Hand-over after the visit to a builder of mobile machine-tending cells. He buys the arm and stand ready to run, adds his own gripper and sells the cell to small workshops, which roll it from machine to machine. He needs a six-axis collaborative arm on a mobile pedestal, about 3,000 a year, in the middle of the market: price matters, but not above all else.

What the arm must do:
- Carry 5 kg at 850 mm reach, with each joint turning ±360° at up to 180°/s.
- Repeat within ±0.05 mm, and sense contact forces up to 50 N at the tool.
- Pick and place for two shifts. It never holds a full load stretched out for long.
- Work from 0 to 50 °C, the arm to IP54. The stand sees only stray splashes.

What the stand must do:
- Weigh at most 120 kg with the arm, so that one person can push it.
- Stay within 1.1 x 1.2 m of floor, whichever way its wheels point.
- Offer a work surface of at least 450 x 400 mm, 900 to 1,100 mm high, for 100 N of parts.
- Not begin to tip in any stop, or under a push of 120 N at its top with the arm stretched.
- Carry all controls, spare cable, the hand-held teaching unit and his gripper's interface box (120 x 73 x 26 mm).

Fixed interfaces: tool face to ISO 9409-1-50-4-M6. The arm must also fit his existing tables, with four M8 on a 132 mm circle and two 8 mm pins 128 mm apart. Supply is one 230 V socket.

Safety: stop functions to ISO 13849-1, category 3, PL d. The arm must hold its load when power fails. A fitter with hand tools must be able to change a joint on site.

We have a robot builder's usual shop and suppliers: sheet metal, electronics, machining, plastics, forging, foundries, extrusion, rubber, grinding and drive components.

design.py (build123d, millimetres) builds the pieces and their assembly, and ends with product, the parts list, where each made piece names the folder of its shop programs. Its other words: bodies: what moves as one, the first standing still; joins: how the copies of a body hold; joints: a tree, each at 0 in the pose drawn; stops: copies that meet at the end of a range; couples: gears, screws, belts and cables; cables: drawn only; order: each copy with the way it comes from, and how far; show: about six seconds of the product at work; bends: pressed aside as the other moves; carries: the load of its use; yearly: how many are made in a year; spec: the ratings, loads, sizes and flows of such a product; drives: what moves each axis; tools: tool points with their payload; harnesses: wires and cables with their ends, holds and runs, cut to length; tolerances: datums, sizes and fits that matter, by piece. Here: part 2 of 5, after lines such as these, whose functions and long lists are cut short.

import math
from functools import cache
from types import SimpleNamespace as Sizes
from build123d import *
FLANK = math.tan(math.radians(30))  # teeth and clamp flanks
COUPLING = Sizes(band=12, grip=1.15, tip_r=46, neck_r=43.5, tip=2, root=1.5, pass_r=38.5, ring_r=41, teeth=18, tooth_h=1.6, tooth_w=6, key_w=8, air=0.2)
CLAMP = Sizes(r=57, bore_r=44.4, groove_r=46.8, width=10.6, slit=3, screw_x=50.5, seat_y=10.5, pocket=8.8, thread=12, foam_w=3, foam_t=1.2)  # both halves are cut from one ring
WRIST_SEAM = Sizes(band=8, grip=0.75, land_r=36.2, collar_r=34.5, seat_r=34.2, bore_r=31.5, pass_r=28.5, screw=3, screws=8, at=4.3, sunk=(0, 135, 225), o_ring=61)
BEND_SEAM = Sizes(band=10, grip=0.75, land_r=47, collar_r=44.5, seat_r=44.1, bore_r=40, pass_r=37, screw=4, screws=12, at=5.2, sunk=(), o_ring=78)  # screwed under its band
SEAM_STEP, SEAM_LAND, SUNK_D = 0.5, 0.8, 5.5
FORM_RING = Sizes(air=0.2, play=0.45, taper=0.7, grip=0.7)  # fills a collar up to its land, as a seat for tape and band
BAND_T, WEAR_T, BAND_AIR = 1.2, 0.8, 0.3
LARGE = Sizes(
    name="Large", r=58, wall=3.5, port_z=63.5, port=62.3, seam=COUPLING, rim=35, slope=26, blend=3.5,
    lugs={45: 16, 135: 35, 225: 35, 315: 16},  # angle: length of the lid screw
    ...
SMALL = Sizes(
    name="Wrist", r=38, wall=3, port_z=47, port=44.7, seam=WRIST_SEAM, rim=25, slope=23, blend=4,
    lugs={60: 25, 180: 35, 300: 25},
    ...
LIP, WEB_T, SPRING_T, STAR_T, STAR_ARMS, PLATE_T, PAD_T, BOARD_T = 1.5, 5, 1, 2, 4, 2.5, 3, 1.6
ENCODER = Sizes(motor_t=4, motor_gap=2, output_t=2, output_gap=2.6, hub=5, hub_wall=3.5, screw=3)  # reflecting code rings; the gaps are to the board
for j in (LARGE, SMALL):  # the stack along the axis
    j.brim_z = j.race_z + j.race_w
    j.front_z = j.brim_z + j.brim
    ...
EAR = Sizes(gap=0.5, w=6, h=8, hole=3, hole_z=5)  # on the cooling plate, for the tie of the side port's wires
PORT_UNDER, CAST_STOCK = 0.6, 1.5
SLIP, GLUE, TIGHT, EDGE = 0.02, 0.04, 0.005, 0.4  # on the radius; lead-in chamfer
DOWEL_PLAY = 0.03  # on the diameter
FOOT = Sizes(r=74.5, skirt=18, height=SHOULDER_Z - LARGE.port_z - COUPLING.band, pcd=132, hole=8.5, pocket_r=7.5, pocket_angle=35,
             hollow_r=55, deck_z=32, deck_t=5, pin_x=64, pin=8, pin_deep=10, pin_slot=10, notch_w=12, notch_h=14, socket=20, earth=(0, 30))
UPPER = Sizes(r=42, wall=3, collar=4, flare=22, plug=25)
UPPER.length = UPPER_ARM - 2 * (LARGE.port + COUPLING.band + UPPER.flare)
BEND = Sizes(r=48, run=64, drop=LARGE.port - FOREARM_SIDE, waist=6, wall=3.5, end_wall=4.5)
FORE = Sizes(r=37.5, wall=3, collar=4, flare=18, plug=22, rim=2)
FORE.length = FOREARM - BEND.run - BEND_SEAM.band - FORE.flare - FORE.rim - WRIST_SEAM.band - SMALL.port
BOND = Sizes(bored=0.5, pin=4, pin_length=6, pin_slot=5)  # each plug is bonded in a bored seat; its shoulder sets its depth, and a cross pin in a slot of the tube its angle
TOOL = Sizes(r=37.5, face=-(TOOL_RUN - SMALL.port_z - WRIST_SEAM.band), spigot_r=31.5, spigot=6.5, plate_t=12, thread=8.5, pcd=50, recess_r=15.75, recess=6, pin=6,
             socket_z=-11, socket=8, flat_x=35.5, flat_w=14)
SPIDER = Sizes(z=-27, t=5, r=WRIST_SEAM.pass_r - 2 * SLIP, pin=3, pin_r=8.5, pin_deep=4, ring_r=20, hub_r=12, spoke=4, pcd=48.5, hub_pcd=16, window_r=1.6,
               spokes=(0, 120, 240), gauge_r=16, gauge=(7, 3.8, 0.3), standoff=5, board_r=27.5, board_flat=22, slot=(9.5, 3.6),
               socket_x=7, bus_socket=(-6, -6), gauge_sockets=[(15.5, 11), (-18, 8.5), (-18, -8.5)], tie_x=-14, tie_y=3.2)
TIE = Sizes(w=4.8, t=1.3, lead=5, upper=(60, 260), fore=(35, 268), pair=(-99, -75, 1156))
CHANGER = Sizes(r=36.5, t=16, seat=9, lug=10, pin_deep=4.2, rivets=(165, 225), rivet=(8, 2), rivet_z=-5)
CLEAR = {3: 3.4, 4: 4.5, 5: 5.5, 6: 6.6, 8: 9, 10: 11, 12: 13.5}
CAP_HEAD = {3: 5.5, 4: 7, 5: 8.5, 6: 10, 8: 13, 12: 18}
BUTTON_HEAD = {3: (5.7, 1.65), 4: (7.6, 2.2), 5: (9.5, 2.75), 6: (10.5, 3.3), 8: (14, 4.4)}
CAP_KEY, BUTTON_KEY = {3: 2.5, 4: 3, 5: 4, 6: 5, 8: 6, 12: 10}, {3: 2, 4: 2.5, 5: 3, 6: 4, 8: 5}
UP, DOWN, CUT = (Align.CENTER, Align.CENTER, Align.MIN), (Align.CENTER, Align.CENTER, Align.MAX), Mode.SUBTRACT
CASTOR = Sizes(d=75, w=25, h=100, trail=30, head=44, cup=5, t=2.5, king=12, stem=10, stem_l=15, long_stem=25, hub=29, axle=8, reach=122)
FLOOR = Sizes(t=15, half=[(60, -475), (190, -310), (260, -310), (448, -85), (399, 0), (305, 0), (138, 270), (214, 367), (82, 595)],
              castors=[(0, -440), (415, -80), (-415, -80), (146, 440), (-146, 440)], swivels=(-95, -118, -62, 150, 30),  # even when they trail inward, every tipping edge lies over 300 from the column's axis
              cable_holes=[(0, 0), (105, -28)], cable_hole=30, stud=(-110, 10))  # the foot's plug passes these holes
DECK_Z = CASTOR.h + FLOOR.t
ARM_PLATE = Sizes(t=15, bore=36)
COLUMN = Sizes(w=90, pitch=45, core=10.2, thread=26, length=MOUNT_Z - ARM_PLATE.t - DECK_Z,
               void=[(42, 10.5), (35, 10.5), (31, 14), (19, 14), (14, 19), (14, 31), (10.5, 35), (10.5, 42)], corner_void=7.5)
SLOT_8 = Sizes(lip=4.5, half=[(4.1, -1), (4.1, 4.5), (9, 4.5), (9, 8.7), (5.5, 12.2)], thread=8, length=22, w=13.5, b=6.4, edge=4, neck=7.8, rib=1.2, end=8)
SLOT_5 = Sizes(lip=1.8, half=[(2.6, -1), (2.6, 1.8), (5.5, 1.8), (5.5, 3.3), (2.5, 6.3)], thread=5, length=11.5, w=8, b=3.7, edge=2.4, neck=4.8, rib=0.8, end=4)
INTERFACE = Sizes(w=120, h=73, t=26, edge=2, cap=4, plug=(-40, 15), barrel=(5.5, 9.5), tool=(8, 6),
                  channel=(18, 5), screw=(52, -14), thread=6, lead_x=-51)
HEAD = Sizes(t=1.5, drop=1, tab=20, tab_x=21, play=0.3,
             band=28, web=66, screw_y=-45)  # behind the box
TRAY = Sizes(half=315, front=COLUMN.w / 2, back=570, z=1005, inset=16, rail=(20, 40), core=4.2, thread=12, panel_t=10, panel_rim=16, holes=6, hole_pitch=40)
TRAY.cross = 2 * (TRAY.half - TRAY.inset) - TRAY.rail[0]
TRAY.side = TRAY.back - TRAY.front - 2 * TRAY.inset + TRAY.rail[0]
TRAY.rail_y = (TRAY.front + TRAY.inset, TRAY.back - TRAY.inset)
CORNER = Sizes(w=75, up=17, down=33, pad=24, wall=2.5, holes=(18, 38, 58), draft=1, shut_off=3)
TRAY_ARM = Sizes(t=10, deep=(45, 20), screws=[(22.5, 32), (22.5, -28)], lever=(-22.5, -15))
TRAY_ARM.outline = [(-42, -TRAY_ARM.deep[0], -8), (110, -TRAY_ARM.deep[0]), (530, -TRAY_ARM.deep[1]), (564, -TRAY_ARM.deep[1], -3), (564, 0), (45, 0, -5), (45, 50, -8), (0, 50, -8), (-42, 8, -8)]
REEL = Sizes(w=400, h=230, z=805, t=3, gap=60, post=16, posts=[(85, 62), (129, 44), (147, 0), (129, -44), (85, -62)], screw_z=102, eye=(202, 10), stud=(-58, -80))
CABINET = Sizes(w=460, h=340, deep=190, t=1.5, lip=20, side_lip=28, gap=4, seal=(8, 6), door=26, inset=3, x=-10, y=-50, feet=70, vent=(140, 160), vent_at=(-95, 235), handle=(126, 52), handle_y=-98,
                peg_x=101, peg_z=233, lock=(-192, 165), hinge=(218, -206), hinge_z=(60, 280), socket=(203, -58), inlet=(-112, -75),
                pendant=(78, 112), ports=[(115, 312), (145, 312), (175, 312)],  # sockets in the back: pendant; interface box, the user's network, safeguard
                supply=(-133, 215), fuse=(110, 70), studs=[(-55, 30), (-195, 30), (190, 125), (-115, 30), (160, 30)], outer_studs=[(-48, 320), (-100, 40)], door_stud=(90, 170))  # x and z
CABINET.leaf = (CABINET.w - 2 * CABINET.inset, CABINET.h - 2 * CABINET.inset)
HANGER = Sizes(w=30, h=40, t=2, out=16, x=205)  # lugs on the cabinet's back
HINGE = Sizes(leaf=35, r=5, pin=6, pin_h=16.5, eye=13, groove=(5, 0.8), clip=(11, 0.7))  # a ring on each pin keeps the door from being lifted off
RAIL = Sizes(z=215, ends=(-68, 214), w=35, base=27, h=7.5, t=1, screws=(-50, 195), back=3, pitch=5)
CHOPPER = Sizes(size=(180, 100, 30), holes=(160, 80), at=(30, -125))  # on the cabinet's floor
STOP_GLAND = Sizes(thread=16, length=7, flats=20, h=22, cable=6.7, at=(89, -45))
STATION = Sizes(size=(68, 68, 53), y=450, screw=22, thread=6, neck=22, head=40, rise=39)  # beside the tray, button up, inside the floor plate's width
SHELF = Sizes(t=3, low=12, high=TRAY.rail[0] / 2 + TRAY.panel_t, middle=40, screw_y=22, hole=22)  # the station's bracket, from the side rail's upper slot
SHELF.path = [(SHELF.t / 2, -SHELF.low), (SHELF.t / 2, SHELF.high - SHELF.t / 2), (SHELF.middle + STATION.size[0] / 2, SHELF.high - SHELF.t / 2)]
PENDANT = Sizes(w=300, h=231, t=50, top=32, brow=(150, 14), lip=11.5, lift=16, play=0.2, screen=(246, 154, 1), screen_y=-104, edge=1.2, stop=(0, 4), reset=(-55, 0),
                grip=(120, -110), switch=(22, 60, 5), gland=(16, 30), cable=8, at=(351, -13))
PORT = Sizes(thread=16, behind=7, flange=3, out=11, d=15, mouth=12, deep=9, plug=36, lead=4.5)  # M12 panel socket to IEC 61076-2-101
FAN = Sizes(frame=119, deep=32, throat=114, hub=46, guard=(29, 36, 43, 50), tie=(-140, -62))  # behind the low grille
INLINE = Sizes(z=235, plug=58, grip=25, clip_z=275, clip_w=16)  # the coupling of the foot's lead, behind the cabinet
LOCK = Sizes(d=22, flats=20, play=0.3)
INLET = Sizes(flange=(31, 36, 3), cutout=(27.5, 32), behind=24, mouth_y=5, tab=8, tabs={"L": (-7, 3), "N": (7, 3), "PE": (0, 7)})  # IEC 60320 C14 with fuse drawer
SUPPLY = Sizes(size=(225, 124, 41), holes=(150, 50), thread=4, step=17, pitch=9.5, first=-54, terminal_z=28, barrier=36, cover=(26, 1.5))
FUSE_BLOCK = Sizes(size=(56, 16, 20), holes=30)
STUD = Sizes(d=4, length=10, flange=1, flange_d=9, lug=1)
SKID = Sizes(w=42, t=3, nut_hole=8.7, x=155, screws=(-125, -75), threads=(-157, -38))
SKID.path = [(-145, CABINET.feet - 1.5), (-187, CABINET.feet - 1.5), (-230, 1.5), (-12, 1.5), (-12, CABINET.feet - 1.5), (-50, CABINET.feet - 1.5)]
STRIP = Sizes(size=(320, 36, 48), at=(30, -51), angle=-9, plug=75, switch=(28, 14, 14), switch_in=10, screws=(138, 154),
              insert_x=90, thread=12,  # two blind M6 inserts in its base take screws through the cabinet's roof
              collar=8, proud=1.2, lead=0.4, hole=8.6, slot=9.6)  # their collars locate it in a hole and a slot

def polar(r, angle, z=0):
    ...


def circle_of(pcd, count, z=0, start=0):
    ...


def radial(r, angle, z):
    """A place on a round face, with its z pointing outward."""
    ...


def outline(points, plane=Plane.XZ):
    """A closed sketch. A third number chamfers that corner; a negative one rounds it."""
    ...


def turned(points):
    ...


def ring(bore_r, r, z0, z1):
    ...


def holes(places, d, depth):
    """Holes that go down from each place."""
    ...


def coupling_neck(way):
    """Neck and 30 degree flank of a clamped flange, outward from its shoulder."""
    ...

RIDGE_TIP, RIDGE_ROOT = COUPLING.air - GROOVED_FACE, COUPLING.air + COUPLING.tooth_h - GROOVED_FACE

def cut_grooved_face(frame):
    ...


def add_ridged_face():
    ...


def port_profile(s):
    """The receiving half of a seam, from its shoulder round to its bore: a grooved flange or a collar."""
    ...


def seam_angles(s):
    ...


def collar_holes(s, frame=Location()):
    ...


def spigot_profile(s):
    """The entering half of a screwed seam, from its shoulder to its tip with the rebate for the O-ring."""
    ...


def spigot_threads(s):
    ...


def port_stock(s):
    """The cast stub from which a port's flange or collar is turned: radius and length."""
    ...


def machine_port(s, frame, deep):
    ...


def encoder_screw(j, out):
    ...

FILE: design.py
def make_output_encoder_ring(j):
    """Its hub has a set screw, so that the gap can be set and the board taken off."""
    e, bore = ENCODER, j.tube_bearing[0] / 2
    with BuildPart() as disc:
        add(ring(bore + SLIP, j.output_ring_r, 0, e.output_t))
        add(ring(bore + SLIP, bore + e.hub_wall, e.output_t, e.output_t + e.hub))
        holes([encoder_screw(j, e.hub_wall)], e.screw, e.hub_wall + 1)
    return disc.part


def make_o_ring(bore, cord):
    with BuildPart() as seal:
        Torus((bore + cord) / 2, cord / 2)
    return seal.part


def make_block(x, y, z):
    with BuildPart() as block:
        Box(x, y, z, align=UP)
    return block.part


# ================================================================ clamps, bands and links
def clamp_profile():
    c, w = CLAMP, CLAMP.width / 2
    mouth, root = (COUPLING.tip + (COUPLING.tip_r - r) * FLANK for r in (c.bore_r, c.groove_r))
    return [(c.bore_r, -w), (c.r, -w, 0.3), (c.r, w, 0.3), (c.bore_r, w), (c.bore_r, mouth), (c.groove_r, root), (c.groove_r, -root), (c.bore_r, -mouth)]


def clamp_screw_places(y):
    return [Pos(x, y, 0) * Rot(-90, 0, 0) for x in (-CLAMP.screw_x, CLAMP.screw_x)]


def make_half_clamp(tapped):
    with BuildPart() as half:
        revolve(outline(clamp_profile()), Axis.Z)
        split(bisect_by=Plane.ZX.offset(CLAMP.slit / 2))
        if tapped:
            holes(clamp_screw_places(CLAMP.slit / 2 + CLAMP.thread), 5, CLAMP.thread)
        else:
            holes(clamp_screw_places(CLAMP.seat_y), CLEAR[5], CLAMP.seat_y)
            with BuildSketch(Plane.XZ.offset(-CLAMP.seat_y)):  # pockets for the heads, open outward
                with GridLocations(2 * CLAMP.screw_x + 10, 0, 2, 1):
                    SlotCenterToCenter(10, CLAMP.pocket)
            extrude(amount=-CLAMP.r, mode=CUT)
    return half.part


def make_clamp_seal():
    """A foam strip in the root of a half clamp, squeezed by a third onto the teeth. Its ends meet those of the other half."""
    with BuildPart() as strip:
        add(ring(CLAMP.groove_r - CLAMP.foam_t, CLAMP.groove_r, -CLAMP.foam_w / 2, CLAMP.foam_w / 2))
        split(bisect_by=Plane.ZX)
    return strip.part


def make_band(bore_r, seam):
    """Moulded under size by its grip on the radius, and stretched over a seam, it lies between the two shoulders."""
    half = seam.band / 2 - BAND_AIR
    return ring(bore_r - seam.grip, bore_r + BAND_T, -half, half)


def form_ring_pockets(s):
    """Cones that follow the screws' button heads."""
    f = FORM_RING
    r, deep = BUTTON_HEAD[s.screw][0] / 2 + f.play + f.taper * f.grip, s.land_r - s.seat_r + f.grip + 0.5
    with BuildPart() as pockets:
        with Locations(*[radial(s.seat_r - f.grip, a, s.at) for a in seam_angles(s)]):
            Cone(r, r - f.taper * deep, deep, align=UP)
    return pockets.part


def make_form_ring(s):
    """Moulded under size."""
    with BuildPart() as seat:
        add(ring(s.collar_r - FORM_RING.grip, s.land_r, SEAM_LAND, s.band - FORM_RING.air))
        add(form_ring_pockets(s), mode=CUT)
    return seat.part


def make_cable_tie(tube):
    """It goes round the tube and both outside leads."""
    with BuildPart() as tie:
        with BuildSketch():
            for t, mode in ((TIE.t, Mode.ADD), (0, CUT)):
                (x, y, _), top = polar(tube.r + t, 38), tube.r + TIE.lead + t + 0.6
                Circle(tube.r + t, mode=mode)
                add(outline([(x, -y), (top, -TIE.lead - t / 3, -2 - t), (top, TIE.lead + t / 3, -2 - t), (x, y)], Plane.XY), mode=mode)
        extrude(amount=TIE.w / 2, both=True)
        with Locations(radial(tube.r + TIE.t / 2, 48, 0)):
            Box(8, 7, 5, align=UP)
    return tie.part


def make_lead_tie():
    with BuildPart() as tie:
        with BuildSketch():
            SlotCenterToCenter(TIE.lead, TIE.lead + 2 * TIE.t)
            SlotCenterToCenter(TIE.lead, TIE.lead, mode=CUT)
        extrude(amount=TIE.w / 2, both=True)
        with Locations((-TIE.lead - 3, 0)):
            Box(5, 7, 8)
    return tie.part


def foot_profile():
    f, top = FOOT, FOOT.height
    flange = [(p[0], p[1] + top, *p[2:]) for p in port_profile(COUPLING)]
    return [(f.hollow_r, 0, 1), (f.r, 0, 0.5), (f.r, f.skirt, -20), (LARGE.r, top - 4, -15), (LARGE.r, top), *flange, (COUPLING.pass_r, f.deck_z + f.deck_t), (f.socket / 2, f.deck_z + f.deck_t),
            (f.socket / 2, f.deck_z), (f.hollow_r - 2, f.deck_z, -5), (f.hollow_r, f.skirt)]


def foot_pocket():
    """Plan of a bolt pocket on +x: a round end that opens outward in a V."""
    f = FOOT
    tip = f.pcd / 2 - f.pocket_r / math.sin(math.radians(f.pocket_angle))
    half = (f.r + 5 - tip) * math.tan(math.radians(f.pocket_angle))
    return [(tip, 0, -f.pocket_r), (f.r + 5, -half), (f.r + 5, half)]


def make_foot():
    f = FOOT
    with BuildPart() as foot:
        revolve(outline(foot_profile()), Axis.Z)
        for angle in (45, 135, 225, 315):
            extrude(outline(foot_pocket(), Plane.XY.rotated((0, 0, angle)).offset(f.skirt)), f.height, dir=(0, 0, 1), mode=CUT)
        holes(circle_of(f.pcd, 4, f.skirt, 45), f.hole, f.skirt)
        holes([(-f.pin_x, 0, f.pin_deep)], f.pin + DOWEL_PLAY, f.pin_deep)
        with BuildSketch(Pos(f.pin_x, 0)):  # the hole sets the foot's place, and this slot only its angle
            SlotOverall(f.pin_slot, f.pin + DOWEL_PLAY)
        extrude(amount=f.pin_deep, mode=CUT)
        holes([(*f.earth, f.deck_z + f.deck_t)], STUD.d, f.deck_t)
        with BuildSketch(Plane.XZ):  # side exit for the cable
            SlotOverall(2 * f.notch_h, f.notch_w, rotation=90)
        extrude(amount=f.r + 1, mode=CUT)
        cut_grooved_face(Pos(0, 0, f.height))
    return foot.part


def tube_seat(t):
    return t.r - t.wall + BOND.bored


def plug_pin(t, shoulder, angle=180):
    """Where the cross pin of a plug that starts at this shoulder stands, flush with the tube."""
    return radial(t.r, angle, shoulder + t.plug / 2)


def tube_pins(t):
    return [plug_pin(t, z) for z in (0, t.length - t.plug)]


def flare(t, r):
    """From a seam's shoulder of radius r down to the tube t, and on into it as a bonded plug."""
    plug = tube_seat(t) - GLUE
    return [(r, 0), (r, t.collar, -3), (t.r, t.flare - 4, -6), (t.r, t.flare), (plug, t.flare), (plug, t.flare + t.plug, 0.8), (t.r - 2 * t.wall, t.flare + t.plug, 0.8)]


def tube_end_profile(face):
    c = COUPLING
    return [(c.ring_r, face), (c.tip_r, face), *coupling_neck(-1)[::-1], *flare(UPPER, LARGE.r - PORT_UNDER), (UPPER.r - 2 * UPPER.wall, UPPER.flare - 2), (c.ring_r, UPPER.flare / 2)]


def make_upper_tube_end():
    with BuildPart() as end:
        revolve(outline(tube_end_profile(RIDGE_ROOT)), Axis.Z)
        add_ridged_face()
        holes([plug_pin(UPPER, UPPER.flare)], BOND.pin - 0.02, BOND.pin_length + 1)
    return end.part


def tube_profile(t):
    seat, bore, deep = tube_seat(t), t.r - t.wall, t.plug + 1
    return [(seat, 0, 0.5), (t.r, 0), (t.r, t.length), (seat, t.length, 0.5), (seat, t.length - deep), (bore, t.length - deep - 1), (bore, deep + 1), (seat, deep)]


def make_tube(t):
    with BuildPart() as tube:
        revolve(outline(tube_profile(t)), Axis.Z)
        with BuildSketch(*tube_pins(t)):
            SlotOverall(BOND.pin_slot, BOND.pin + DOWEL_PLAY)
        extrude(amount=-t.wall - 1, mode=CUT)
    return tube.part


def forearm_flare_profile():
    s, bore = BEND_SEAM, FORE.r - 2 * FORE.wall
    return [(s.bore_r - 6.5, SEAM_STEP - s.band), *spigot_profile(s)[::-1], *flare(FORE, BEND.r), (bore, FORE.flare - 2), (s.bore_r - 6.5, FORE.flare - 5)]


def make_forearm_flare():
    with BuildPart() as end:
        revolve(outline(forearm_flare_profile()), Axis.Z)
        holes(spigot_threads(BEND_SEAM), BEND_SEAM.screw, 8)
        holes([plug_pin(FORE, FORE.flare)], BOND.pin - 0.02, BOND.pin_length + 1)
    return end.part


def forearm_spigot_profile():
    s, plug, top = WRIST_SEAM, tube_seat(FORE) - GLUE, FORE.rim + FORE.plug
    return [(SMALL.recess_r, SEAM_STEP - s.band, 0.5), *spigot_profile(s)[::-1], (FORE.r, 0), (FORE.r, FORE.rim), (plug, FORE.rim),
            (plug, top, 0.8), (FORE.r - 2 * FORE.wall, top, 0.8), (FORE.r - 2 * FORE.wall, 6), (SMALL.recess_r, 0)]


def make_forearm_spigot():
    with BuildPart() as end:
        revolve(outline(forearm_spigot_profile()), Axis.Z)
        holes(spigot_threads(WRIST_SEAM), WRIST_SEAM.screw, 8)
        holes([plug_pin(FORE, FORE.rim, 0)], BOND.pin - 0.02, BOND.pin_length + 1)
    return end.part


BEND_PORT = Pos(BEND.run, 0, -BEND.drop) * Rot(0, 90, 0)


def bend_body(wall):
    """Round sections that fan out about the inner corner, from the elbow's size down to the forearm's."""
    with BuildPart() as body:
        for angle in range(0, 91, 15):
            cos, sin, _ = polar(1, angle)
            inner, outer = (Vector(BEND.run - (BEND.run + way * LARGE.r) * cos, 0, -(BEND.drop + way * BEND.r) * sin) for way in (-1, 1))
            across = (inner - outer).normalized()
            outer += across * BEND.waist * (2 * sin * cos) ** 2
            with BuildSketch(Plane((inner + outer) / 2, across, across.cross(Vector(0, 1, 0)))):
                Circle((inner - outer).length / 2 - wall)
        loft()
    return body.part


def bend_skin():
    with BuildPart() as skin:
        add(bend_body(0))
        Cylinder(*port_stock(COUPLING), align=UP)
        with Locations(BEND_PORT):
            Cylinder(*port_stock(BEND_SEAM), align=UP)
    return skin.part


def bend_core(prints=10):
    with BuildPart() as core:
        add(bend_body(BEND.wall))
        for frame in (Location(), BEND_PORT):
            split(bisect_by=Plane(frame).offset(-BEND.end_wall), keep=Keep.BOTTOM)
        for frame, s in ((Location(), COUPLING), (BEND_PORT, BEND_SEAM)):
            with Locations(frame * Pos(0, 0, -BEND.end_wall - 1)):
                Cylinder(s.pass_r - 1, BEND.end_wall + s.band + prints, align=UP)
    return core.part


def make_elbow_bend():
    with BuildPart() as bend:
        add(bend_skin())
        add(bend_core(), mode=CUT)
        machine_port(COUPLING, Location(), BEND.end_wall + 0.5)
        machine_port(BEND_SEAM, BEND_PORT, BEND.end_wall + 0.5)
    return bend.part


# ================================================================ tool flange with its force sensor
def sensor_sleeve_profile():
    t, end, back = TOOL, TOOL.face + TOOL.spigot, TOOL.face + TOOL.plate_t + 0.5
    return [(t.spigot_r + 0.25, end, EDGE), (t.r, end, 2), (t.r, 0), *port_profile(WRIST_SEAM), (WRIST_SEAM.pass_r, SPIDER.z), (SPIDER.ring_r, SPIDER.z), (SPIDER.ring_r, back), (t.spigot_r + 0.25, back)]


def make_sensor_sleeve():
    t = TOOL
    with BuildPart() as sleeve:
        revolve(outline(sensor_sleeve_profile()), Axis.Z)
        collar_holes(WRIST_SEAM)
        holes(circle_of(SPIDER.pcd, 6, SPIDER.z), 3, 6)
        with Locations(radial(t.flat_x, 0, t.socket_z)):
            Box(t.flat_w, 2 * t.r, 5, align=UP, mode=CUT)
        holes([radial(t.flat_x, 0, t.socket_z)], t.socket, 9)
    return sleeve.part


def spider_windows():
    s = SPIDER
    with BuildSketch() as windows:
        Circle(s.ring_r)
        Circle(s.hub_r, mode=CUT)
        with PolarLocations(s.gauge_r, 3):
            Rectangle(s.ring_r, s.spoke, mode=CUT)
        fillet(windows.vertices(), s.window_r)
    return windows.sketch


SPIDER_PROFILE = [(4, 0, 0.3), (SPIDER.r, 0, EDGE), (SPIDER.r, SPIDER.t), (4, SPIDER.t)]


def spider_pin(z):
    return polar(SPIDER.pin_r, 60, z)


def make_sensor_spider():
    s = SPIDER
    with BuildPart() as spider:
        revolve(outline(SPIDER_PROFILE), Axis.Z)
        extrude(spider_windows(), s.t, mode=CUT)
        holes(circle_of(s.pcd, 6, s.t) + circle_of(s.hub_pcd, 6, s.t, 30), CLEAR[3], s.t)
        holes([spider_pin(s.t)], s.pin + DOWEL_PLAY, s.t)
    return spider.part


TOOL_SEAL_Z = TOOL.face + TOOL.plate_t - 2.2


def tool_flange_profile():
    t, back, z = TOOL, TOOL.face + TOOL.plate_t, TOOL_SEAL_Z
    return [(0, t.face + t.recess), (t.recess_r, t.face + t.recess), (t.recess_r, t.face, 0.5), (t.spigot_r, t.face, 0.8), (t.spigot_r, z - 1), (t.spigot_r - 1, z - 1), (t.spigot_r - 1, z + 1),
            (t.spigot_r, z + 1), (t.spigot_r, back, 0.3), (SPIDER.hub_r - 0.5, back), (SPIDER.hub_r - 0.5, SPIDER.z), (4 - SLIP, SPIDER.z), (4 - SLIP, SPIDER.z + 3, EDGE), (0, SPIDER.z + 3)]


def make_tool_flange():
    t = TOOL
    with BuildPart() as flange:
        revolve(outline(tool_flange_profile()), Axis.Z)
        holes(circle_of(t.pcd, 4, t.face + t.thread, 45), 6, t.thread)  # blind, so that nothing passes the O-ring
        holes([polar(t.pcd / 2, 0, t.face + t.recess)], t.pin, t.recess)
        holes(circle_of(SPIDER.hub_pcd, 6, SPIDER.z, 30), 3, 6)
        holes([spider_pin(SPIDER.z)], SPIDER.pin - 0.02, SPIDER.pin_deep)
    return flange.part


def make_tool_board():
    s = SPIDER
    with BuildPart() as board:
        Cylinder(s.board_r, BOARD_T, align=UP)
        split(bisect_by=Plane.YZ.offset(s.board_flat), keep=Keep.BOTTOM)
        holes(circle_of(s.pcd, 3, BOARD_T, 60), 3.2, BOARD_T)
        holes([(s.tie_x, side * s.tie_y, BOARD_T) for side in (-1, 1)], EAR.hole, BOARD_T)  # for the tie of the bus
        with BuildSketch():  # the gauges' plugs come up through these
            with PolarLocations(s.gauge_r, len(s.spokes)):
                SlotOverall(*s.slot, rotation=90)
        extrude(amount=BOARD_T, mode=CUT)
    return board.part


def make_strain_gauge():
    """Its grids lie over the two roots of a spoke, and its leads leave from a pad between them."""
    with BuildPart() as gauge:
        Box(*SPIDER.gauge, align=UP)
        Box(2, SPIDER.gauge[1], 1, align=UP)
    return gauge.part


def gauge_nets(k):
    return ["+3V3", f"BEND{k}P", f"BEND{k}N", f"SHEAR{k}P", f"SHEAR{k}N", "GND"]


def make_tool_socket():
    with BuildPart() as socket:
        revolve(outline([(0, -6), (TOOL.socket / 2, -6), (TOOL.socket / 2, 0), (5.5, 0), (5.5, 2, 0.4), (4, 2), (4, 9, 0.4), (2.9, 9), (2.9, 4), (0, 4)]), Axis.Z)
        with Locations((0, 0, 4), *circle_of(3.6, 7, 4)):
            Cylinder(0.3, 3.5, align=UP)
    return socket.part


def make_tool_changer():
    c = CHANGER
    with BuildPart() as changer:
        revolve(outline([(0, 4), (TOOL.recess_r - SLIP, 4, 0.5), (TOOL.recess_r - SLIP, 0), (TOOL.spigot_r + 0.5, 0), (TOOL.spigot_r + 0.5, 5.5), (c.r, 5.5), (c.r, -c.t, 1), (0, -c.t)]), Axis.Z)
        with Locations((0, 0, -c.t)):
            with PolarLocations(c.r - 8, 4):  # hooks for the tool
                Box(10, 14, c.lug, align=DOWN)
            with Locations((0, -c.r, 2)):  # release lever
                Box(24, 16, 4)
        holes(circle_of(TOOL.pcd, 4, 0, 45), CLEAR[6], c.t)
        holes(circle_of(TOOL.pcd, 4, -c.seat, 45), 11, c.t)
        with BuildSketch(Pos(TOOL.pcd / 2, 0)):  # a radial slot, so that dowel and pilot don't fight
            SlotCenterToCenter(1, TOOL.pin + SLIP)
        extrude(amount=-c.pin_deep, mode=CUT)
        holes([radial(c.r, a, c.rivet_z) for a in c.rivets], *c.rivet)
    return changer.part


# ================================================================ screws
def key_socket(size, z, depth):
    with BuildSketch(Plane.XY.offset(z)) as hexagon:
        RegularPolygon(size / 2, 6, major_radius=False)
    extrude(hexagon.sketch, -depth, mode=CUT)


def make_cap_screw(d, length):
    with BuildPart() as screw:
        Cylinder(CAP_HEAD[d] / 2, d, align=UP)
        Cylinder(d / 2, length, align=DOWN)
        key_socket(CAP_KEY[d], d, 0.6 * d)
    return screw.part


def make_button_screw(d, length):
    head, height = BUTTON_HEAD[d]
    with BuildPart() as screw:
        revolve(outline([(0, -length), (d / 2, -length), (d / 2, 0), (head / 2, 0), (head / 2, 0.25 * height), (0.38 * head, 0.7 * height), (0.24 * head, height), (0, height)]), Axis.Z)
        key_socket(BUTTON_KEY[d], height, 0.7 * height)
    return screw.part


def make_sunk_screw(d, length, head):
    with BuildPart() as screw:
        revolve(outline([(0, -length), (d / 2, -length), (d / 2, (d - head) / 2), (head / 2, 0), (0, 0)]), Axis.Z)
        key_socket(BUTTON_KEY[d], 0, 0.35 * d)
    return screw.part


def make_set_screw(d):
    with BuildPart() as screw:
        revolve(outline([(0, -d), (d / 2, -d, 0.35), (d / 2, 0), (0, 0)]), Axis.Z)
        key_socket(d / 2, 0, 0.4 * d)
    return screw.part


def make_standoff():
    with BuildPart() as post:
        with BuildSketch():
            RegularPolygon(2.75, 6, major_radius=False)
        extrude(amount=SPIDER.standoff)
        Cylinder(1.5, 10, align=DOWN)
        holes([(0, 0, SPIDER.standoff)], 3, 4)
    return post.part


# ================================================================ pedestal
def floor_outline():
    return [(x, y, -3) for x, y in FLOOR.half] + [(-x, y, -3) for x, y in FLOOR.half[::-1]]


def column_cores(z):
    return circle_of(COLUMN.pitch * math.sqrt(2), 4, z, 45)


def skid_screws(z):
    return [(CABINET.x + side * SKID.x, CABINET.y + y, z) for side in (-1, 1) for y in SKID.screws]


def make_floor_plate():
    with BuildPart() as plate:
        extrude(outline(floor_outline(), Plane.XY), FLOOR.t, dir=(0, 0, 1))
        holes(column_cores(FLOOR.t), CLEAR[12], FLOOR.t)
        holes([(x, y, FLOOR.t) for x, y in FLOOR.castors], CASTOR.stem, FLOOR.t)
        holes(skid_screws(FLOOR.t), 6, FLOOR.t)
        holes([(x, y, FLOOR.t) for x, y in FLOOR.cable_holes], FLOOR.cable_hole, FLOOR.t)
    return plate.part


def t_slot(s):
    """A profile's groove, open toward -y."""
    return outline([*s.half, *[(-x, y) for x, y in s.half[::-1]]], Plane.XY)


def column_section():
    c = COLUMN
    with BuildSketch() as section:
        RectangleRounded(c.w, c.w, 3)
        with Locations(*[Rot(0, 0, a) * Pos(x, -c.w / 2) for a in range(0, 360, 90) for x in (-c.pitch / 2, c.pitch / 2)]):
            add(t_slot(SLOT_8), mode=CUT)
        Polygon(*[tuple(Vector(p).rotate(Axis.Z, a))[:2] for a in range(0, 360, 90) for p in c.void], align=None, mode=CUT)
        with GridLocations(c.w - 6 - c.corner_void, c.w - 6 - c.corner_void, 2, 2):
            RectangleRounded(c.corner_void, c.corner_void, 1, mode=CUT)
        with Locations(*column_cores(0)):
            Circle(c.core / 2, mode=CUT)
    return section.sketch


def make_column():
    c = COLUMN
    with BuildPart() as column:
        extrude(column_section(), c.length, dir=(0, 0, 1))
        holes(column_cores(c.thread) + column_cores(c.length), 12, c.thread)
    return column.part


ARM_PLATE_PROFILE = [(ARM_PLATE.bore / 2, 0, 0.5), (FOOT.r, 0, 0.5), (FOOT.r, ARM_PLATE.t, 0.5), (ARM_PLATE.bore / 2, ARM_PLATE.t, 0.5)]


def make_arm_plate():
    t = ARM_PLATE.t
    with BuildPart() as plate:
        revolve(outline(ARM_PLATE_PROFILE), Axis.Z)
        holes(column_cores(t), CLEAR[12], t)
        holes(circle_of(FOOT.pcd, 4, t, 45), 8, t)
        holes(circle_of(2 * FOOT.pin_x, 2, t), FOOT.pin - 0.02, t)
    return plate.part


def head_screws(z):
    return [(side * COLUMN.pitch / 2, HEAD.screw_y, z) for side in (-1, 1)]


def interface_screws(z):
    return [(side * INTERFACE.screw[0], INTERFACE.screw[1], z) for side in (-1, 1)]


def head_tab_path():
    """Down the back, under the box and up its face."""
    h = HEAD
    under, face = -INTERFACE.h - h.play - h.t / 2, INTERFACE.t + h.play + 1.5 * h.t
    return [(under + h.tab, face), (under, face), (under, h.t / 2), (-h.web, h.t / 2)]


def head_back():
    h = HEAD
    half = [(h.tab_x + h.tab / 2, -h.web), (h.tab_x + h.tab / 2, -h.band, -3), (INTERFACE.w / 2, -h.band, -3), (INTERFACE.w / 2, 0, -3)]
    with BuildSketch() as back:
        add(outline(half + [(-p[0], *p[1:]) for p in half[::-1]], Plane.XY))
        for places, d in ((head_screws(0), CLEAR[8]), (interface_screws(0), CLEAR[4])):
            with Locations(*places):
                Circle(d / 2, mode=CUT)
    return back.sketch


def make_head_bracket():
    h = HEAD
    with BuildPart() as bracket:
        extrude(head_back(), h.t, dir=(0, 0, 1))
        for side in (-1, 1):
            extrude(bent(head_tab_path(), h.t, Plane.YZ.offset(side * h.tab_x)), h.tab / 2, both=True)
    return bracket.part


def rail_section():
    w, h = TRAY.rail
    with BuildSketch() as section:
        RectangleRounded(w, h, 1.5)
        ends = [Rot(0, 0, a) * Pos(0, -h / 2) for a in (0, 180)]
        with Locations(*ends, *[Rot(0, 0, a) * Pos(x, -w / 2) for a in (90, 270) for x in (-w / 2, w / 2)]):
            add(t_slot(SLOT_5), mode=CUT)
        with GridLocations(0, w, 1, 2):
            Circle(TRAY.core / 2, mode=CUT)
        Polygon((8.2, -2.8), (8.2, 2.8), (6, 2.8), (2.6, 6.2), (-2.6, 6.2), (-6, 2.8), (-8.2, 2.8), (-8.2, -2.8), (-6, -2.8), (-2.6, -6.2), (2.6, -6.2), (6, -2.8), align=None, mode=CUT)
    return section.sketch


def make_cross_rail():
    with BuildPart() as rail:
        extrude(rail_section(), TRAY.cross / 2, both=True)
        holes([(0, y, z) for y in (-TRAY.rail[0] / 2, TRAY.rail[0] / 2) for z in (TRAY.cross / 2, TRAY.thread - TRAY.cross / 2)], 5, TRAY.thread)
    return rail.part


def side_rail_holes(x=TRAY.rail[0] / 2):
    """Ways for the key to the screw heads, which lie in the rail's inner slots."""
    w = TRAY.rail[0]
    return [Pos(x, y, way * (TRAY.side - w) / 2) * Rot(0, 90, 0) for y in (-w / 2, w / 2) for way in (-1, 1)]


def side_rail_row():
    return [Pos(0, TRAY.rail[1] / 2, (k - (TRAY.holes - 1) / 2) * TRAY.hole_pitch) * Rot(-90, 0, 0) for k in range(TRAY.holes)]


def make_side_rail():
    with BuildPart() as rail:
        extrude(rail_section(), TRAY.side / 2, both=True)
        holes(side_rail_holes(), 5.2, TRAY.rail[0])
        holes(side_rail_row(), CLEAR[6], TRAY.rail[1])
    return rail.part


def tray_arm_holes():
    return [Pos(y, -deep, TRAY_ARM.t / 2) * Rot(90, 0, 0) for y, deep in zip(TRAY.rail_y, TRAY_ARM.deep)]

def stowing_pegs(z):
    return [(PENDANT.at[0] + side * CABINET.peg_x, PENDANT.at[1], z) for side in (-1, 1)]


def make_tray_arm():
    a = TRAY_ARM
    with BuildPart() as arm:
        extrude(outline(a.outline, Plane.XY), a.t, dir=(0, 0, 1))
        holes([(*p, a.t) for p in (*a.screws, a.lever)], CLEAR[8], a.t)
        holes(tray_arm_holes(), CLEAR[5], a.deep[0])
        holes(stowing_pegs(a.t), CLEAR[6], a.t)
    return arm.part


def shelf_screws(x):
    return [Pos(x, side * SHELF.screw_y, 0) * Rot(0, 90, 0) * Rot(0, 0, 90) for side in (-1, 1)]


def station_screws(z):
    return [(side * STATION.screw, side * STATION.screw, z) for side in (-1, 1)]


STATION_PLACE = Pos(SHELF.middle, 0, SHELF.high)


def make_stop_bracket():
    s = SHELF
    with BuildPart() as bracket:
        extrude(bent(s.path, s.t, Plane.XZ), STATION.size[1] / 2, both=True)
        holes(shelf_screws(s.t), CLEAR[5], s.t)
        holes([STATION_PLACE * Pos(p) for p in station_screws(0)], CLEAR[4], s.t)
        holes([STATION_PLACE], s.hole, s.t)
    return bracket.part


PANEL = (2 * (TRAY.half - CORNER.pad) - 2, TRAY.back - TRAY.front - 8)


def make_tray_panel():
    with BuildPart() as panel:
        with BuildSketch():
            RectangleRounded(*PANEL, 2)
        extrude(amount=TRAY.panel_t)
        with BuildSketch(Plane.XY.offset(TRAY.panel_t)):
            RectangleRounded(*(side - 2 * TRAY.panel_rim for side in PANEL), 10)
        extrude(amount=-1.5, mode=CUT)
    return panel.part


def lean_corner_ends():
    c = CORNER
    for end in (Pos(-c.w, 0, -c.down) * Rot(0, c.shut_off - 90, 0), Pos(0, c.w, -c.down) * Rot(c.shut_off - 90, 0, 0)):
        split(bisect_by=Plane(end), keep=Keep.BOTTOM)


def corner_skin():
    c = CORNER
    with BuildPart() as skin:
        with BuildSketch(Plane.XY.offset(-c.down)):
            with Locations((-c.w / 2, c.w / 2)):
                Rectangle(c.w, c.w)
            fillet(vertices().sort_by_distance((0, 0, 0))[0], 5)
        extrude(amount=c.up + c.down, taper=c.draft)
        lean_corner_ends()
        with BuildSketch():  # the panel's corner lies here
            with Locations((-c.pad - c.w / 2, c.wall + 0.6 + c.w / 2)):
                Rectangle(c.w, c.w)
        extrude(amount=c.up + 1, taper=-c.draft, mode=CUT)
        with Locations(*[(-TRAY.inset, y, c.wall) for y in c.holes]):
            Cone(4.5, 4.8, c.up, align=UP, mode=CUT)
    return skin.part


def corner_room():
    c = CORNER
    with BuildPart() as room:
        with BuildSketch():
            with Locations((-c.pad / 2 - 0.5, c.w / 2 - 0.5)):
                RectangleRounded(c.pad - 2 * c.wall - 1, c.w - 2 * c.wall - 4, 2)
        extrude(amount=c.up - c.wall, taper=c.draft)
        with Locations(*[(-TRAY.inset, y, 0) for y in c.holes]):
            Cone(6.5, 6.8, c.up, align=UP, mode=CUT)
            Cylinder(CLEAR[5] / 2, c.wall, align=UP)
        with BuildSketch(Plane.XY.offset(-c.down)):
            with Locations((-c.wall - c.w / 2, c.wall + c.w / 2)):
                RectangleRounded(c.w, c.w, 2.5)
        extrude(amount=c.down, taper=c.draft)
        lean_corner_ends()
    return room.part


def make_corner_block(left):
    with BuildPart() as block:
        add(corner_skin())
        add(corner_room(), mode=CUT)
        if left:
            mirror(about=Plane.YZ, mode=Mode.REPLACE)
    return block.part


def reel_posts(z):
    return [(side * x, y, z) for side in (-1, 1) for x, y in REEL.posts]


def reel_screws(z):
    return [(x, y, z) for x in (-COLUMN.pitch / 2, COLUMN.pitch / 2) for y in (-REEL.screw_z, REEL.screw_z)]


def reel_post_screws(z):
    return [p for p in reel_posts(z) if abs(p[0]) == REEL.posts[1][0]]


def make_reel_plate(drilled):
    with BuildPart() as plate:
        with BuildSketch():
            SlotOverall(REEL.w, REEL.h)
            if drilled:
                with Locations(REEL.eye):  # for the cord's plug
                    RectangleRounded(30, 50, 9)
                    RectangleRounded(14, 34, 4, mode=CUT)
        extrude(amount=REEL.t)
        if drilled:
            holes(reel_screws(REEL.t), CLEAR[8], REEL.t)
            holes(reel_post_screws(REEL.t), CLEAR[6], REEL.t)
    return plate.part


def make_reel_post():
    return turned([(0, 0), (REEL.post / 2, 0), (REEL.post / 2, REEL.gap), (3, REEL.gap), (3, REEL.gap - 11), (0, REEL.gap - 11)])


def bent(path, t, plane):
    """Section of a sheet that follows a middle line; each bend has one thickness of inner radius."""
    points, sides = [Vector(p) for p in path], ([], [])
    runs = [(b - a).normalized() for a, b in zip(points, points[1:])]
    for p, a, b in zip(points, [runs[0], *runs], [*runs, runs[-1]]):
        left, turn = Vector(0, 0, 1).cross(a + b) * (t / 2 / (1 + a.dot(b))), a.cross(b).Z
        for side, way in zip(sides, (1, -1)):
            side.append((*tuple(p + left * way)[:2], *([-t if turn * way > 0 else -2 * t] if abs(turn) > 1e-6 else [])))
    return outline(sides[1] + sides[0][::-1], plane)


HALF_T = CABINET.t / 2
SHELL_PATH = [(HALF_T - CABINET.deep, CABINET.lip), (HALF_T - CABINET.deep, HALF_T), (-HALF_T, HALF_T), (-HALF_T, CABINET.h - HALF_T),
              (HALF_T - CABINET.deep, CABINET.h - HALF_T), (HALF_T - CABINET.deep, CABINET.h - CABINET.lip)]
VENT_CUTOUT = tuple(side - 20 for side in CABINET.vent)


def skid_threads(z):
    return [(side * SKID.x, y, z) for side in (-1, 1) for y in SKID.threads]


def handle_screws(z):
    return [(side * CABINET.handle[0] / 2, CABINET.handle_y, z) for side in (-1, 1)]


STRIP_PLACE = Pos(*STRIP.at, CABINET.h) * Rot(0, 0, STRIP.angle)


def strip_inserts(z):
    return [(side * STRIP.insert_x, 0, z) for side in (-1, 1)]


def strip_seats():
    """In the roof. The slot leaves the strip's plastic room to grow."""
    hole, slot = strip_inserts(0)
    with BuildSketch(STRIP_PLACE) as seats:
        with Locations(hole):
            Circle(STRIP.hole / 2)
        with Locations(slot):
            SlotOverall(STRIP.slot, STRIP.hole)
    return seats.sketch


def back_wall(x, z):
    """A place inside the cabinet's back, looking toward the door."""
    return Pos(x, -CABINET.t, z) * Rot(90, 0, 0)


SUPPLY_PLACE, FUSE_PLACE = back_wall(*CABINET.supply) * Rot(0, 0, -90), back_wall(*CABINET.fuse)


def supply_screws(z):
    return [(x * SUPPLY.holes[0] / 2, y * SUPPLY.holes[1] / 2, z) for x in (-1, 1) for y in (-1, 1)]


def fuse_screws(z):
    return [(x * FUSE_BLOCK.holes / 2, 0, z) for x in (-1, 1)]


def back_screws(z):
    return [SUPPLY_PLACE * Pos(p) for p in supply_screws(z)] + [FUSE_PLACE * Pos(p) for p in fuse_screws(z)]


def nut_screws(z):
    """Screws with a nut inside: the rail's, and that of the coupling's clip."""
    clip = (FLOOR.cable_holes[1][0] - CABINET.x, INLINE.clip_z - DECK_Z - CABINET.feet)
    return [back_wall(*p) * Pos(0, 0, z) for p in (*((x, RAIL.z) for x in RAIL.screws), clip)]


CHOPPER_PLACE = Pos(*CHOPPER.at, CABINET.t)


def chopper_screws(z):
    return [(x * CHOPPER.holes[0] / 2, y * CHOPPER.holes[1] / 2, z) for x in (-1, 1) for y in (-1, 1)]


def back_sockets():
    """Places and holes."""
    return [(back_wall(*CABINET.pendant), FOOT.socket + 0.4)] + [(back_wall(*p), PORT.thread + 0.4) for p in CABINET.ports]


def make_cabinet_shell():
    c = CABINET
    with BuildPart() as shell:
        extrude(bent(SHELL_PATH, c.t, Plane.YZ), c.w / 2 - c.t, both=True)
        holes(skid_threads(c.t), 7.5, c.t)
        holes(handle_screws(c.h), CLEAR[6], c.t)
        extrude(strip_seats(), -c.t, mode=CUT)
        holes([(*c.socket, c.t)], FOOT.socket + 0.4, c.t)
        holes([(*STOP_GLAND.at, c.t)], STOP_GLAND.thread + 0.4, c.t)
        holes(back_screws(0) + nut_screws(0) + [CHOPPER_PLACE * Pos(p) for p in chopper_screws(0)], CLEAR[4], c.t)
        for place, d in back_sockets():
            holes([place], d, c.t)
        with Locations(c.inlet):
            Box(*INLET.cutout, 2 * c.t, mode=CUT)
    return shell.part


def side_wall():
    """Seen from the side, from its rear edge: corners that follow the shell's bends, a relief for the lip, and the vent."""
    c = CABINET
    with BuildSketch() as wall:
        RectangleRounded(c.deep, c.h, 2 * c.t, align=(Align.MAX, Align.CENTER))
        with Locations((-c.deep, 0)):
            Rectangle(5 * c.t, c.h - 2 * c.lip + 2, mode=CUT)
        with Locations((c.vent_at[0], c.vent_at[1] - c.h / 2)):
            Rectangle(*VENT_CUTOUT, mode=CUT)
    return wall.sketch


def make_cabinet_side():
    """The right side, its outer face at x = 0. Turned over it is the left one, with the vent low. The welds that fill its reliefs aren't drawn"""
    c = CABINET
    with BuildPart() as side:
        extrude(Plane.YZ * side_wall(), c.t, dir=(-1, 0, 0))
        extrude(bent([(-HALF_T, 10 - c.deep), (-HALF_T, HALF_T - c.deep), (-c.side_lip, HALF_T - c.deep)], c.t, Plane.XY), c.h / 2 - c.lip - 0.5, both=True)
    return side.part


DOOR_RELIEF = 2 * CABINET.t + 0.5
DOOR_FLANGES = (CABINET.leaf[1] - 2 * CABINET.t - 0.6, CABINET.leaf[0])  # the second pair laps the ends of the first


def make_cabinet_door():
    """A shallow pan with its face on z = 0. The welds that close its corners aren't drawn"""
    c = CABINET
    with BuildPart() as door:
        for plane, length, width, flange in zip((Plane.XZ, Plane.YZ), c.leaf, c.leaf[::-1], DOOR_FLANGES):
            end = length / 2 - HALF_T
            extrude(bent([(-end, c.door), (-end, HALF_T), (end, HALF_T), (end, c.door)], c.t, plane), width / 2 - DOOR_RELIEF, both=True)
            with BuildSketch(plane):
                with Locations((-end, c.door), (end, c.door)):
                    Rectangle(c.t, c.door - DOOR_RELIEF, align=(Align.CENTER, Align.MAX))
            extrude(amount=flange / 2, both=True)
        holes([(x, c.h / 2 - c.peg_z, c.t) for x in (-c.peg_x, c.peg_x)], CLEAR[6], c.t)
        with BuildSketch(Pos(c.lock[0], c.h / 2 - c.lock[1])):  # flats keep the lock from turning
            Circle((LOCK.d + LOCK.play) / 2)
            Rectangle(2 * LOCK.d, LOCK.flats + LOCK.play, mode=Mode.INTERSECT)
        extrude(amount=c.t, mode=CUT)
    return door.part


def make_cabinet_foot():
    with BuildPart() as skid:
        extrude(bent(SKID.path, SKID.t, Plane.YZ), SKID.w / 2, both=True)
        holes([(0, y, SKID.t) for y in SKID.screws], CLEAR[6], SKID.t)
        holes([(0, y, CABINET.feet) for y in SKID.threads], SKID.nut_hole, SKID.t)
    return skid.part


HANGER_OUTLINE = [(-HANGER.w / 2, -HANGER.h / 2, -1), (HANGER.w / 2, -HANGER.h / 2, -1), (HANGER.w / 2, HANGER.h / 2, -10), (-HANGER.w / 2, HANGER.h / 2, -10)]
HANGER_HOLE = (0, (HANGER.h - HANGER.out) / 2)


def make_cabinet_lug():
    with BuildPart() as lug:
        extrude(outline(HANGER_OUTLINE, Plane.XY), HANGER.t, dir=(0, 0, 1))
        holes([(*HANGER_HOLE, HANGER.t)], CLEAR[6], HANGER.t)
    return lug.part


PEG_THREAD = 12.5
PEG_PROFILE = [(0, 0), (6, 0, 0.3), (6, 12), (12, 12), (12, 17, 1.5), (0, 17)]


def make_pendant_peg():
    with BuildPart() as peg:
        revolve(outline(PEG_PROFILE), Axis.Z)
        holes([(0, 0, PEG_THREAD)], 6, PEG_THREAD)
    return peg.part


# ================================================================ bought parts of the pedestal
def make_castor_head(stem):
    c = CASTOR
    neck = -c.cup - c.t - 0.4
    return turned([(0, neck - 2), (c.king / 2 + 2.5, neck - 2), (c.king / 2 + 2.5, neck), (c.king / 2, neck), (c.king / 2, -c.cup), (c.head / 2, -c.cup), (c.head / 2, 0, -2.5),
                   (c.stem / 2, 0), (c.stem / 2, stem, 1), (0, stem)])


CASTOR_AXLE = Pos(CASTOR.trail, 0, CASTOR.d / 2 - CASTOR.h) * Rot(90, 0, 0)


def make_castor_fork():
    c, top = CASTOR, -CASTOR.cup - 0.2
    with BuildPart() as fork:
        with BuildSketch(Plane.XY.offset(top)):
            Circle(c.head / 2)
            Rectangle(30, c.hub + 2 * c.t)
            Circle(c.king / 2 + 0.1, mode=CUT)
        extrude(amount=-c.t)
        cheek = [(-15, top), (18, -76, -10), (46, -70, -10), (36, -34), (c.reach - 30, -34), (c.reach - 30, -22), (15, top)]
        for side in (-1, 1):
            extrude(outline(cheek, Plane.XZ.offset(side * (c.hub + c.t) / 2)), c.t / 2, both=True)
        with Locations(CASTOR_AXLE):
            Cylinder(c.axle / 2, c.hub + 2 * c.t + 6)
    return fork.part


def make_castor_pedal():
    with BuildPart() as pedal:
        with BuildSketch(Plane.XY.offset(-33)):
            with Locations((CASTOR.reach - 15, 0)):
                RectangleRounded(30, 52, 8)
        extrude(amount=8)
        with Locations((CASTOR.reach - 15, 0, -25)), GridLocations(7, 0, 3, 1):
            Box(3, 40, 3)
        with Locations((CASTOR.reach - 38, 0, -29)):  # release tab
            Box(18, 18, 10, align=UP)
    return pedal.part


def make_castor_wheel():
    c = CASTOR
    half = [(c.axle / 2 + 0.1, c.hub / 2 - 0.2), (9, c.hub / 2 - 0.2), (9, c.w / 4), (28, c.w / 4), (28, c.w / 2), (c.d / 2, c.w / 2, -5)]
    return turned([(p[0], -p[1], *p[2:]) for p in half] + half[::-1])


def make_slot_nut(s):
    half = [(s.w / 2 - s.b + s.edge, -s.b), (s.w / 2, -s.edge), (s.w / 2, 0), (s.neck / 2, 0), (s.neck / 2, s.rib)]
    with BuildPart() as nut:
        extrude(outline(half + [(-y, z) for y, z in half[::-1]], Plane.YZ.offset(-s.end)), s.length, dir=(1, 0, 0))
        Cylinder(s.thread / 2, 4 * s.b, mode=CUT)
    return nut.part


def make_clamp_lever():
    with BuildPart() as lever:
        revolve(outline([(0, -20), (4, -20), (4, 0), (8, 0), (8, 8), (11, 10), (10, 30, -3), (0, 30)]), Axis.Z)
        extrude(outline([(0, 16), (72, 36, -3), (70, 45, -3), (0, 28)]), 6, both=True)
    return lever.part


def make_handle():
    half, high = CABINET.handle[0] / 2, CABINET.handle[1]
    side = [(half - 9, 0), (half + 9, 0), (half + 6, high, -22)]
    with BuildPart() as handle:
        extrude(outline([*side, *[(-p[0], *p[1:]) for p in side[::-1]], (12 - half, high - 15, -10), (half - 12, high - 15, -10)]), 10, both=True)
        holes([(x, 0, 12) for x in (-half, half)], 6, 12)
    return handle.part


def make_vent():
    with BuildPart() as vent:
        with BuildSketch():
            RectangleRounded(*CABINET.vent, 6)
        extrude(amount=7)
        with Locations((0, 0, 7)), GridLocations(0, 9, 1, 15):
            Box(VENT_CUTOUT[0], 4, 6, mode=CUT)
        Box(VENT_CUTOUT[0] - 0.4, VENT_CUTOUT[1] - 0.4, 12, align=DOWN)
        with Locations((0, 0, -CABINET.t - 0.05)):  # catches behind the sheet
            Box(VENT_CUTOUT[0] + 1, 20, 2, align=DOWN)
        Box(VENT_CUTOUT[0] - 3, VENT_CUTOUT[1] - 3, 12, align=DOWN, mode=CUT)
    return vent.part


def make_filter_fan():
    """The same grille, with a fan and its finger guard behind the mat. The blades aren't drawn"""
    f = FAN
    with BuildPart() as fan:
        add(make_vent())
        with BuildSketch(Plane.XY.offset(-f.deep)):
            RectangleRounded(f.frame, f.frame, 4)
            Circle(f.throat / 2, mode=CUT)
            Circle(f.hub / 2)
        extrude(amount=25)
        with BuildSketch(Plane.XY.offset(-f.deep)):
            for r in f.guard[::-1]:
                Circle(r + 0.8)
                Circle(r - 0.8, mode=CUT)
            for angle in (45, 135):
                Rectangle(f.frame, 4, rotation=angle)
        extrude(amount=2)
    return fan.part


def make_door_seal():
    """The door's edge lands on the middle of the strip and squeezes it by a third."""
    c = CABINET
    with BuildPart() as seal:
        Box(*(side - c.t + c.seal[0] for side in c.leaf), c.seal[1], align=UP)
        Box(*(side - c.t - c.seal[0] for side in c.leaf), c.seal[1], align=UP, mode=CUT)
    return seal.part


def make_hinge_fixed():
    """A swan neck from the side's lip to the pin, which stands inside the door."""
    back = -CABINET.deep - CABINET.hinge[1]
    with BuildPart() as leaf:
        extrude(outline([(0, -3), (0, 3), (-12.6, 3), (-12.6, back), (-16, back), (-16, -3)], Plane.XY), HINGE.leaf, dir=(0, 0, -1))
        add(turned([(0, -HINGE.leaf), (HINGE.r, -HINGE.leaf), (HINGE.r, 0), (HINGE.pin / 2, 0), (HINGE.pin / 2, HINGE.pin_h, 1), (0, HINGE.pin_h)]))
        add(ring(HINGE.groove[0] / 2, HINGE.r, HINGE.eye + 0.2, HINGE.eye + 0.2 + HINGE.groove[1]), mode=CUT)
    return leaf.part


def make_hinge_moving():
    c = CABINET
    reach = c.deep + c.gap + c.door - c.t + c.hinge[1]
    with BuildPart() as leaf:
        Cylinder(HINGE.r, HINGE.eye, align=UP)
        extrude(outline([(0, 0), (0, HINGE.eye), (5 - reach, HINGE.eye), (5 - reach, HINGE.leaf), (-reach, HINGE.leaf), (-reach, 0)], Plane.YZ), 4, both=True)
        Hole(HINGE.pin / 2 + 0.1)
    return leaf.part


def make_hinge_ring():
    with BuildPart() as clip:
        add(ring(HINGE.groove[0] / 2, HINGE.clip[0] / 2, 0, HINGE.clip[1]))
        Box(HINGE.clip[0], 0.82 * HINGE.groove[0], HINGE.clip[1], align=(Align.MIN, Align.CENTER, Align.MIN), mode=CUT)
    return clip.part


def make_lock_case():
    with BuildPart() as case:
        revolve(outline([(6.05, 4), (14, 4, 1.5), (14, 0), (LOCK.d / 2, 0), (LOCK.d / 2, -29), (6.05, -29)]), Axis.Z)
        with GridLocations(0, LOCK.flats + 2, 1, 2):
            Box(LOCK.d, 2, 29, align=DOWN, mode=CUT)
    return case.part


def make_lock_tongue():
    behind = CABINET.door + CABINET.gap + CABINET.t
    with BuildPart() as tongue:
        with Locations((0, 0, -behind)):
            Cylinder(6, behind + 4, align=UP)
            Cylinder(8, behind - 29.1, align=UP)
        extrude(outline([(-7, -behind - 3), (7, -behind - 3), (7, -behind - 2.4), (2, -behind), (-2, -behind), (-7, -behind - 2.4)], Plane.YZ.offset(8)), 28, dir=(-1, 0, 0))  # ramps draw the door in
        extrude(outline([(-20, -behind - 2.4), (-15, -behind), (-20, -behind)]), 7, both=True, mode=CUT)
        with Locations((0, 0, 4)):
            Box(2, 8, 6, mode=CUT)
    return tongue.part


def make_panel_nut(d):
    with BuildPart() as nut:
        with BuildSketch():
            RegularPolygon(d / 2 + 2.5, 6, major_radius=False)
            Circle(d / 2, mode=CUT)
        extrude(amount=3.5)
    return nut.part


SOCKET_OUT = 20


def make_robot_socket():
    return turned([(0, -6), (FOOT.socket / 2, -6), (FOOT.socket / 2, 0), (13.5, 0), (13.5, 4, 0.5), (11.5, 4), (11.5, SOCKET_OUT, 0.5), (9.5, SOCKET_OUT), (9.5, 6), (0, 6)])


def make_robot_plug():
    with BuildPart() as plug:
        revolve(outline([(11.5, -10), (14, -10, 0.5), (14, 6), (12.5, 6), (12.5, 33, -5), (0, 33), (0, 0), (11.5, 0)]), Axis.Z)
        with Locations(Pos(0, 0, 19) * Rot(0, 90, 0)):
            add(turned([(0, 0), (11, 0), (11, 40), (13, 40), (13, 52), (11.5, 52), (11.5, 78), (12.5, 78), (12.5, 92, 2), (0, 92)]))
    return plug.part


def plug_body(start):
    end = start + INLINE.plug - 6
    return [(INLINE.grip / 2, start), (INLINE.grip / 2, end - 14), (11, end - 14), (11, end, 2), (0, end)]


def make_foot_plug():
    return turned([(11.5, -10), (14, -10, 0.5), (14, 6), *plug_body(6), (0, 0), (11.5, 0)])


def make_cable_coupling():
    return turned([(9.5, 0), (11.5, 0, 0.5), (11.5, 14), *plug_body(14), (0, 14), (9.5, 14)])


CLIP_OUT = FLOOR.cable_holes[1][1] - CABINET.y


def make_coupling_clip():
    """It stands on z = 0, and the coupling lies along y."""
    r = INLINE.grip / 2
    with BuildPart() as clip:
        with BuildSketch(Plane.XZ):
            Rectangle(16, CLIP_OUT - r + 2, align=(Align.CENTER, Align.MIN))
            with Locations((0, CLIP_OUT)):
                Circle(r + 1.5)
                Circle(r, mode=CUT)
                Rectangle(2 * r - 1.6, 2 * r, align=(Align.CENTER, Align.MIN), mode=CUT)
        extrude(amount=INLINE.clip_w / 2, both=True)
        holes([(0, 0, CLIP_OUT)], CLEAR[4], CLIP_OUT)
        holes([(0, 0, CLIP_OUT)], 9, CLIP_OUT - 3)
    return clip.part


def make_gland(g):
    """It stands on z = 0, with its seal closed on the cable."""
    with BuildPart() as gland:
        revolve(outline([(0, -g.length), (g.thread / 2, -g.length), (g.thread / 2, g.h, -3), (0, g.h)]), Axis.Z)
        for z, height in ((0, 4), (9, g.h - 14)):
            with BuildSketch(Plane.XY.offset(z)):
                RegularPolygon(g.flats / 2, 6, major_radius=False)
            extrude(amount=height)
        Hole(g.cable / 2)
    return gland.part


def interface_socket(side):
    """In the right end (1) for the supply, in the left (-1) for the gripper's lead."""
    return Pos(side * INTERFACE.w / 2, *INTERFACE.plug) * Rot(0, side * 90, 0)


def interface_section(x):
    """A channel in its back passes over the heads of the bracket's screws."""
    i = INTERFACE
    with BuildSketch(Plane.YZ.offset(x)) as section:
        RectangleRounded(i.h, i.t, i.edge, align=(Align.MAX, Align.MIN))
        with Locations((HEAD.screw_y, 0)):
            Rectangle(*i.channel, align=(Align.CENTER, Align.MIN), mode=CUT)
    return section.sketch


def make_interface_box():
    i = INTERFACE
    with BuildPart() as box:
        extrude(interface_section(i.cap - i.w / 2), i.w - i.cap)
        holes(interface_screws(i.thread), 4, i.thread)
        holes([interface_socket(1)], *i.barrel)
        holes([interface_socket(-1)], i.tool[0] + 1, i.tool[1] + 1)
    return box.part


def make_interface_cap():
    i = INTERFACE
    with BuildPart() as cap:
        extrude(interface_section(-i.w / 2), i.cap)
        holes([interface_socket(-1)], i.tool[0], i.cap)
    return cap.part


def make_interface_power_plug():
    d, length = INTERFACE.barrel
    with BuildPart() as plug:
        revolve(outline([(0, -length), (d / 2, -length), (d / 2, 0), (6.5, 0), (6.5, 20, -3), (0, 20)]), Axis.Z)
        with Locations(Pos(0, 0, 14) * Rot(90, 0, 0)):
            Cone(4.5, 3, 30, align=UP)
    return plug.part


def make_interface_tool_plug():
    d, length = INTERFACE.tool
    return turned([(0, -length), (d / 2, -length), (d / 2, 0), (5, 0), (5, 12), (3, 24), (0, 24)])


def make_port():
    p = PORT
    return turned([(0, -p.behind), (p.thread / 2, -p.behind), (p.thread / 2, 0), (p.thread / 2 + 2, 0), (p.thread / 2 + 2, p.flange, 0.5), (p.d / 2, p.flange), (p.d / 2, p.out, 0.3),
                   (p.mouth / 2, p.out), (p.mouth / 2, p.out - p.deep), (0, p.out - p.deep)])


def make_port_cap(height):
    p = PORT
    return turned([(0, 2 - p.deep), (p.mouth / 2, 2 - p.deep), (p.mouth / 2, 0), (p.d / 2, 0), (p.d / 2, height, 1), (0, height)])
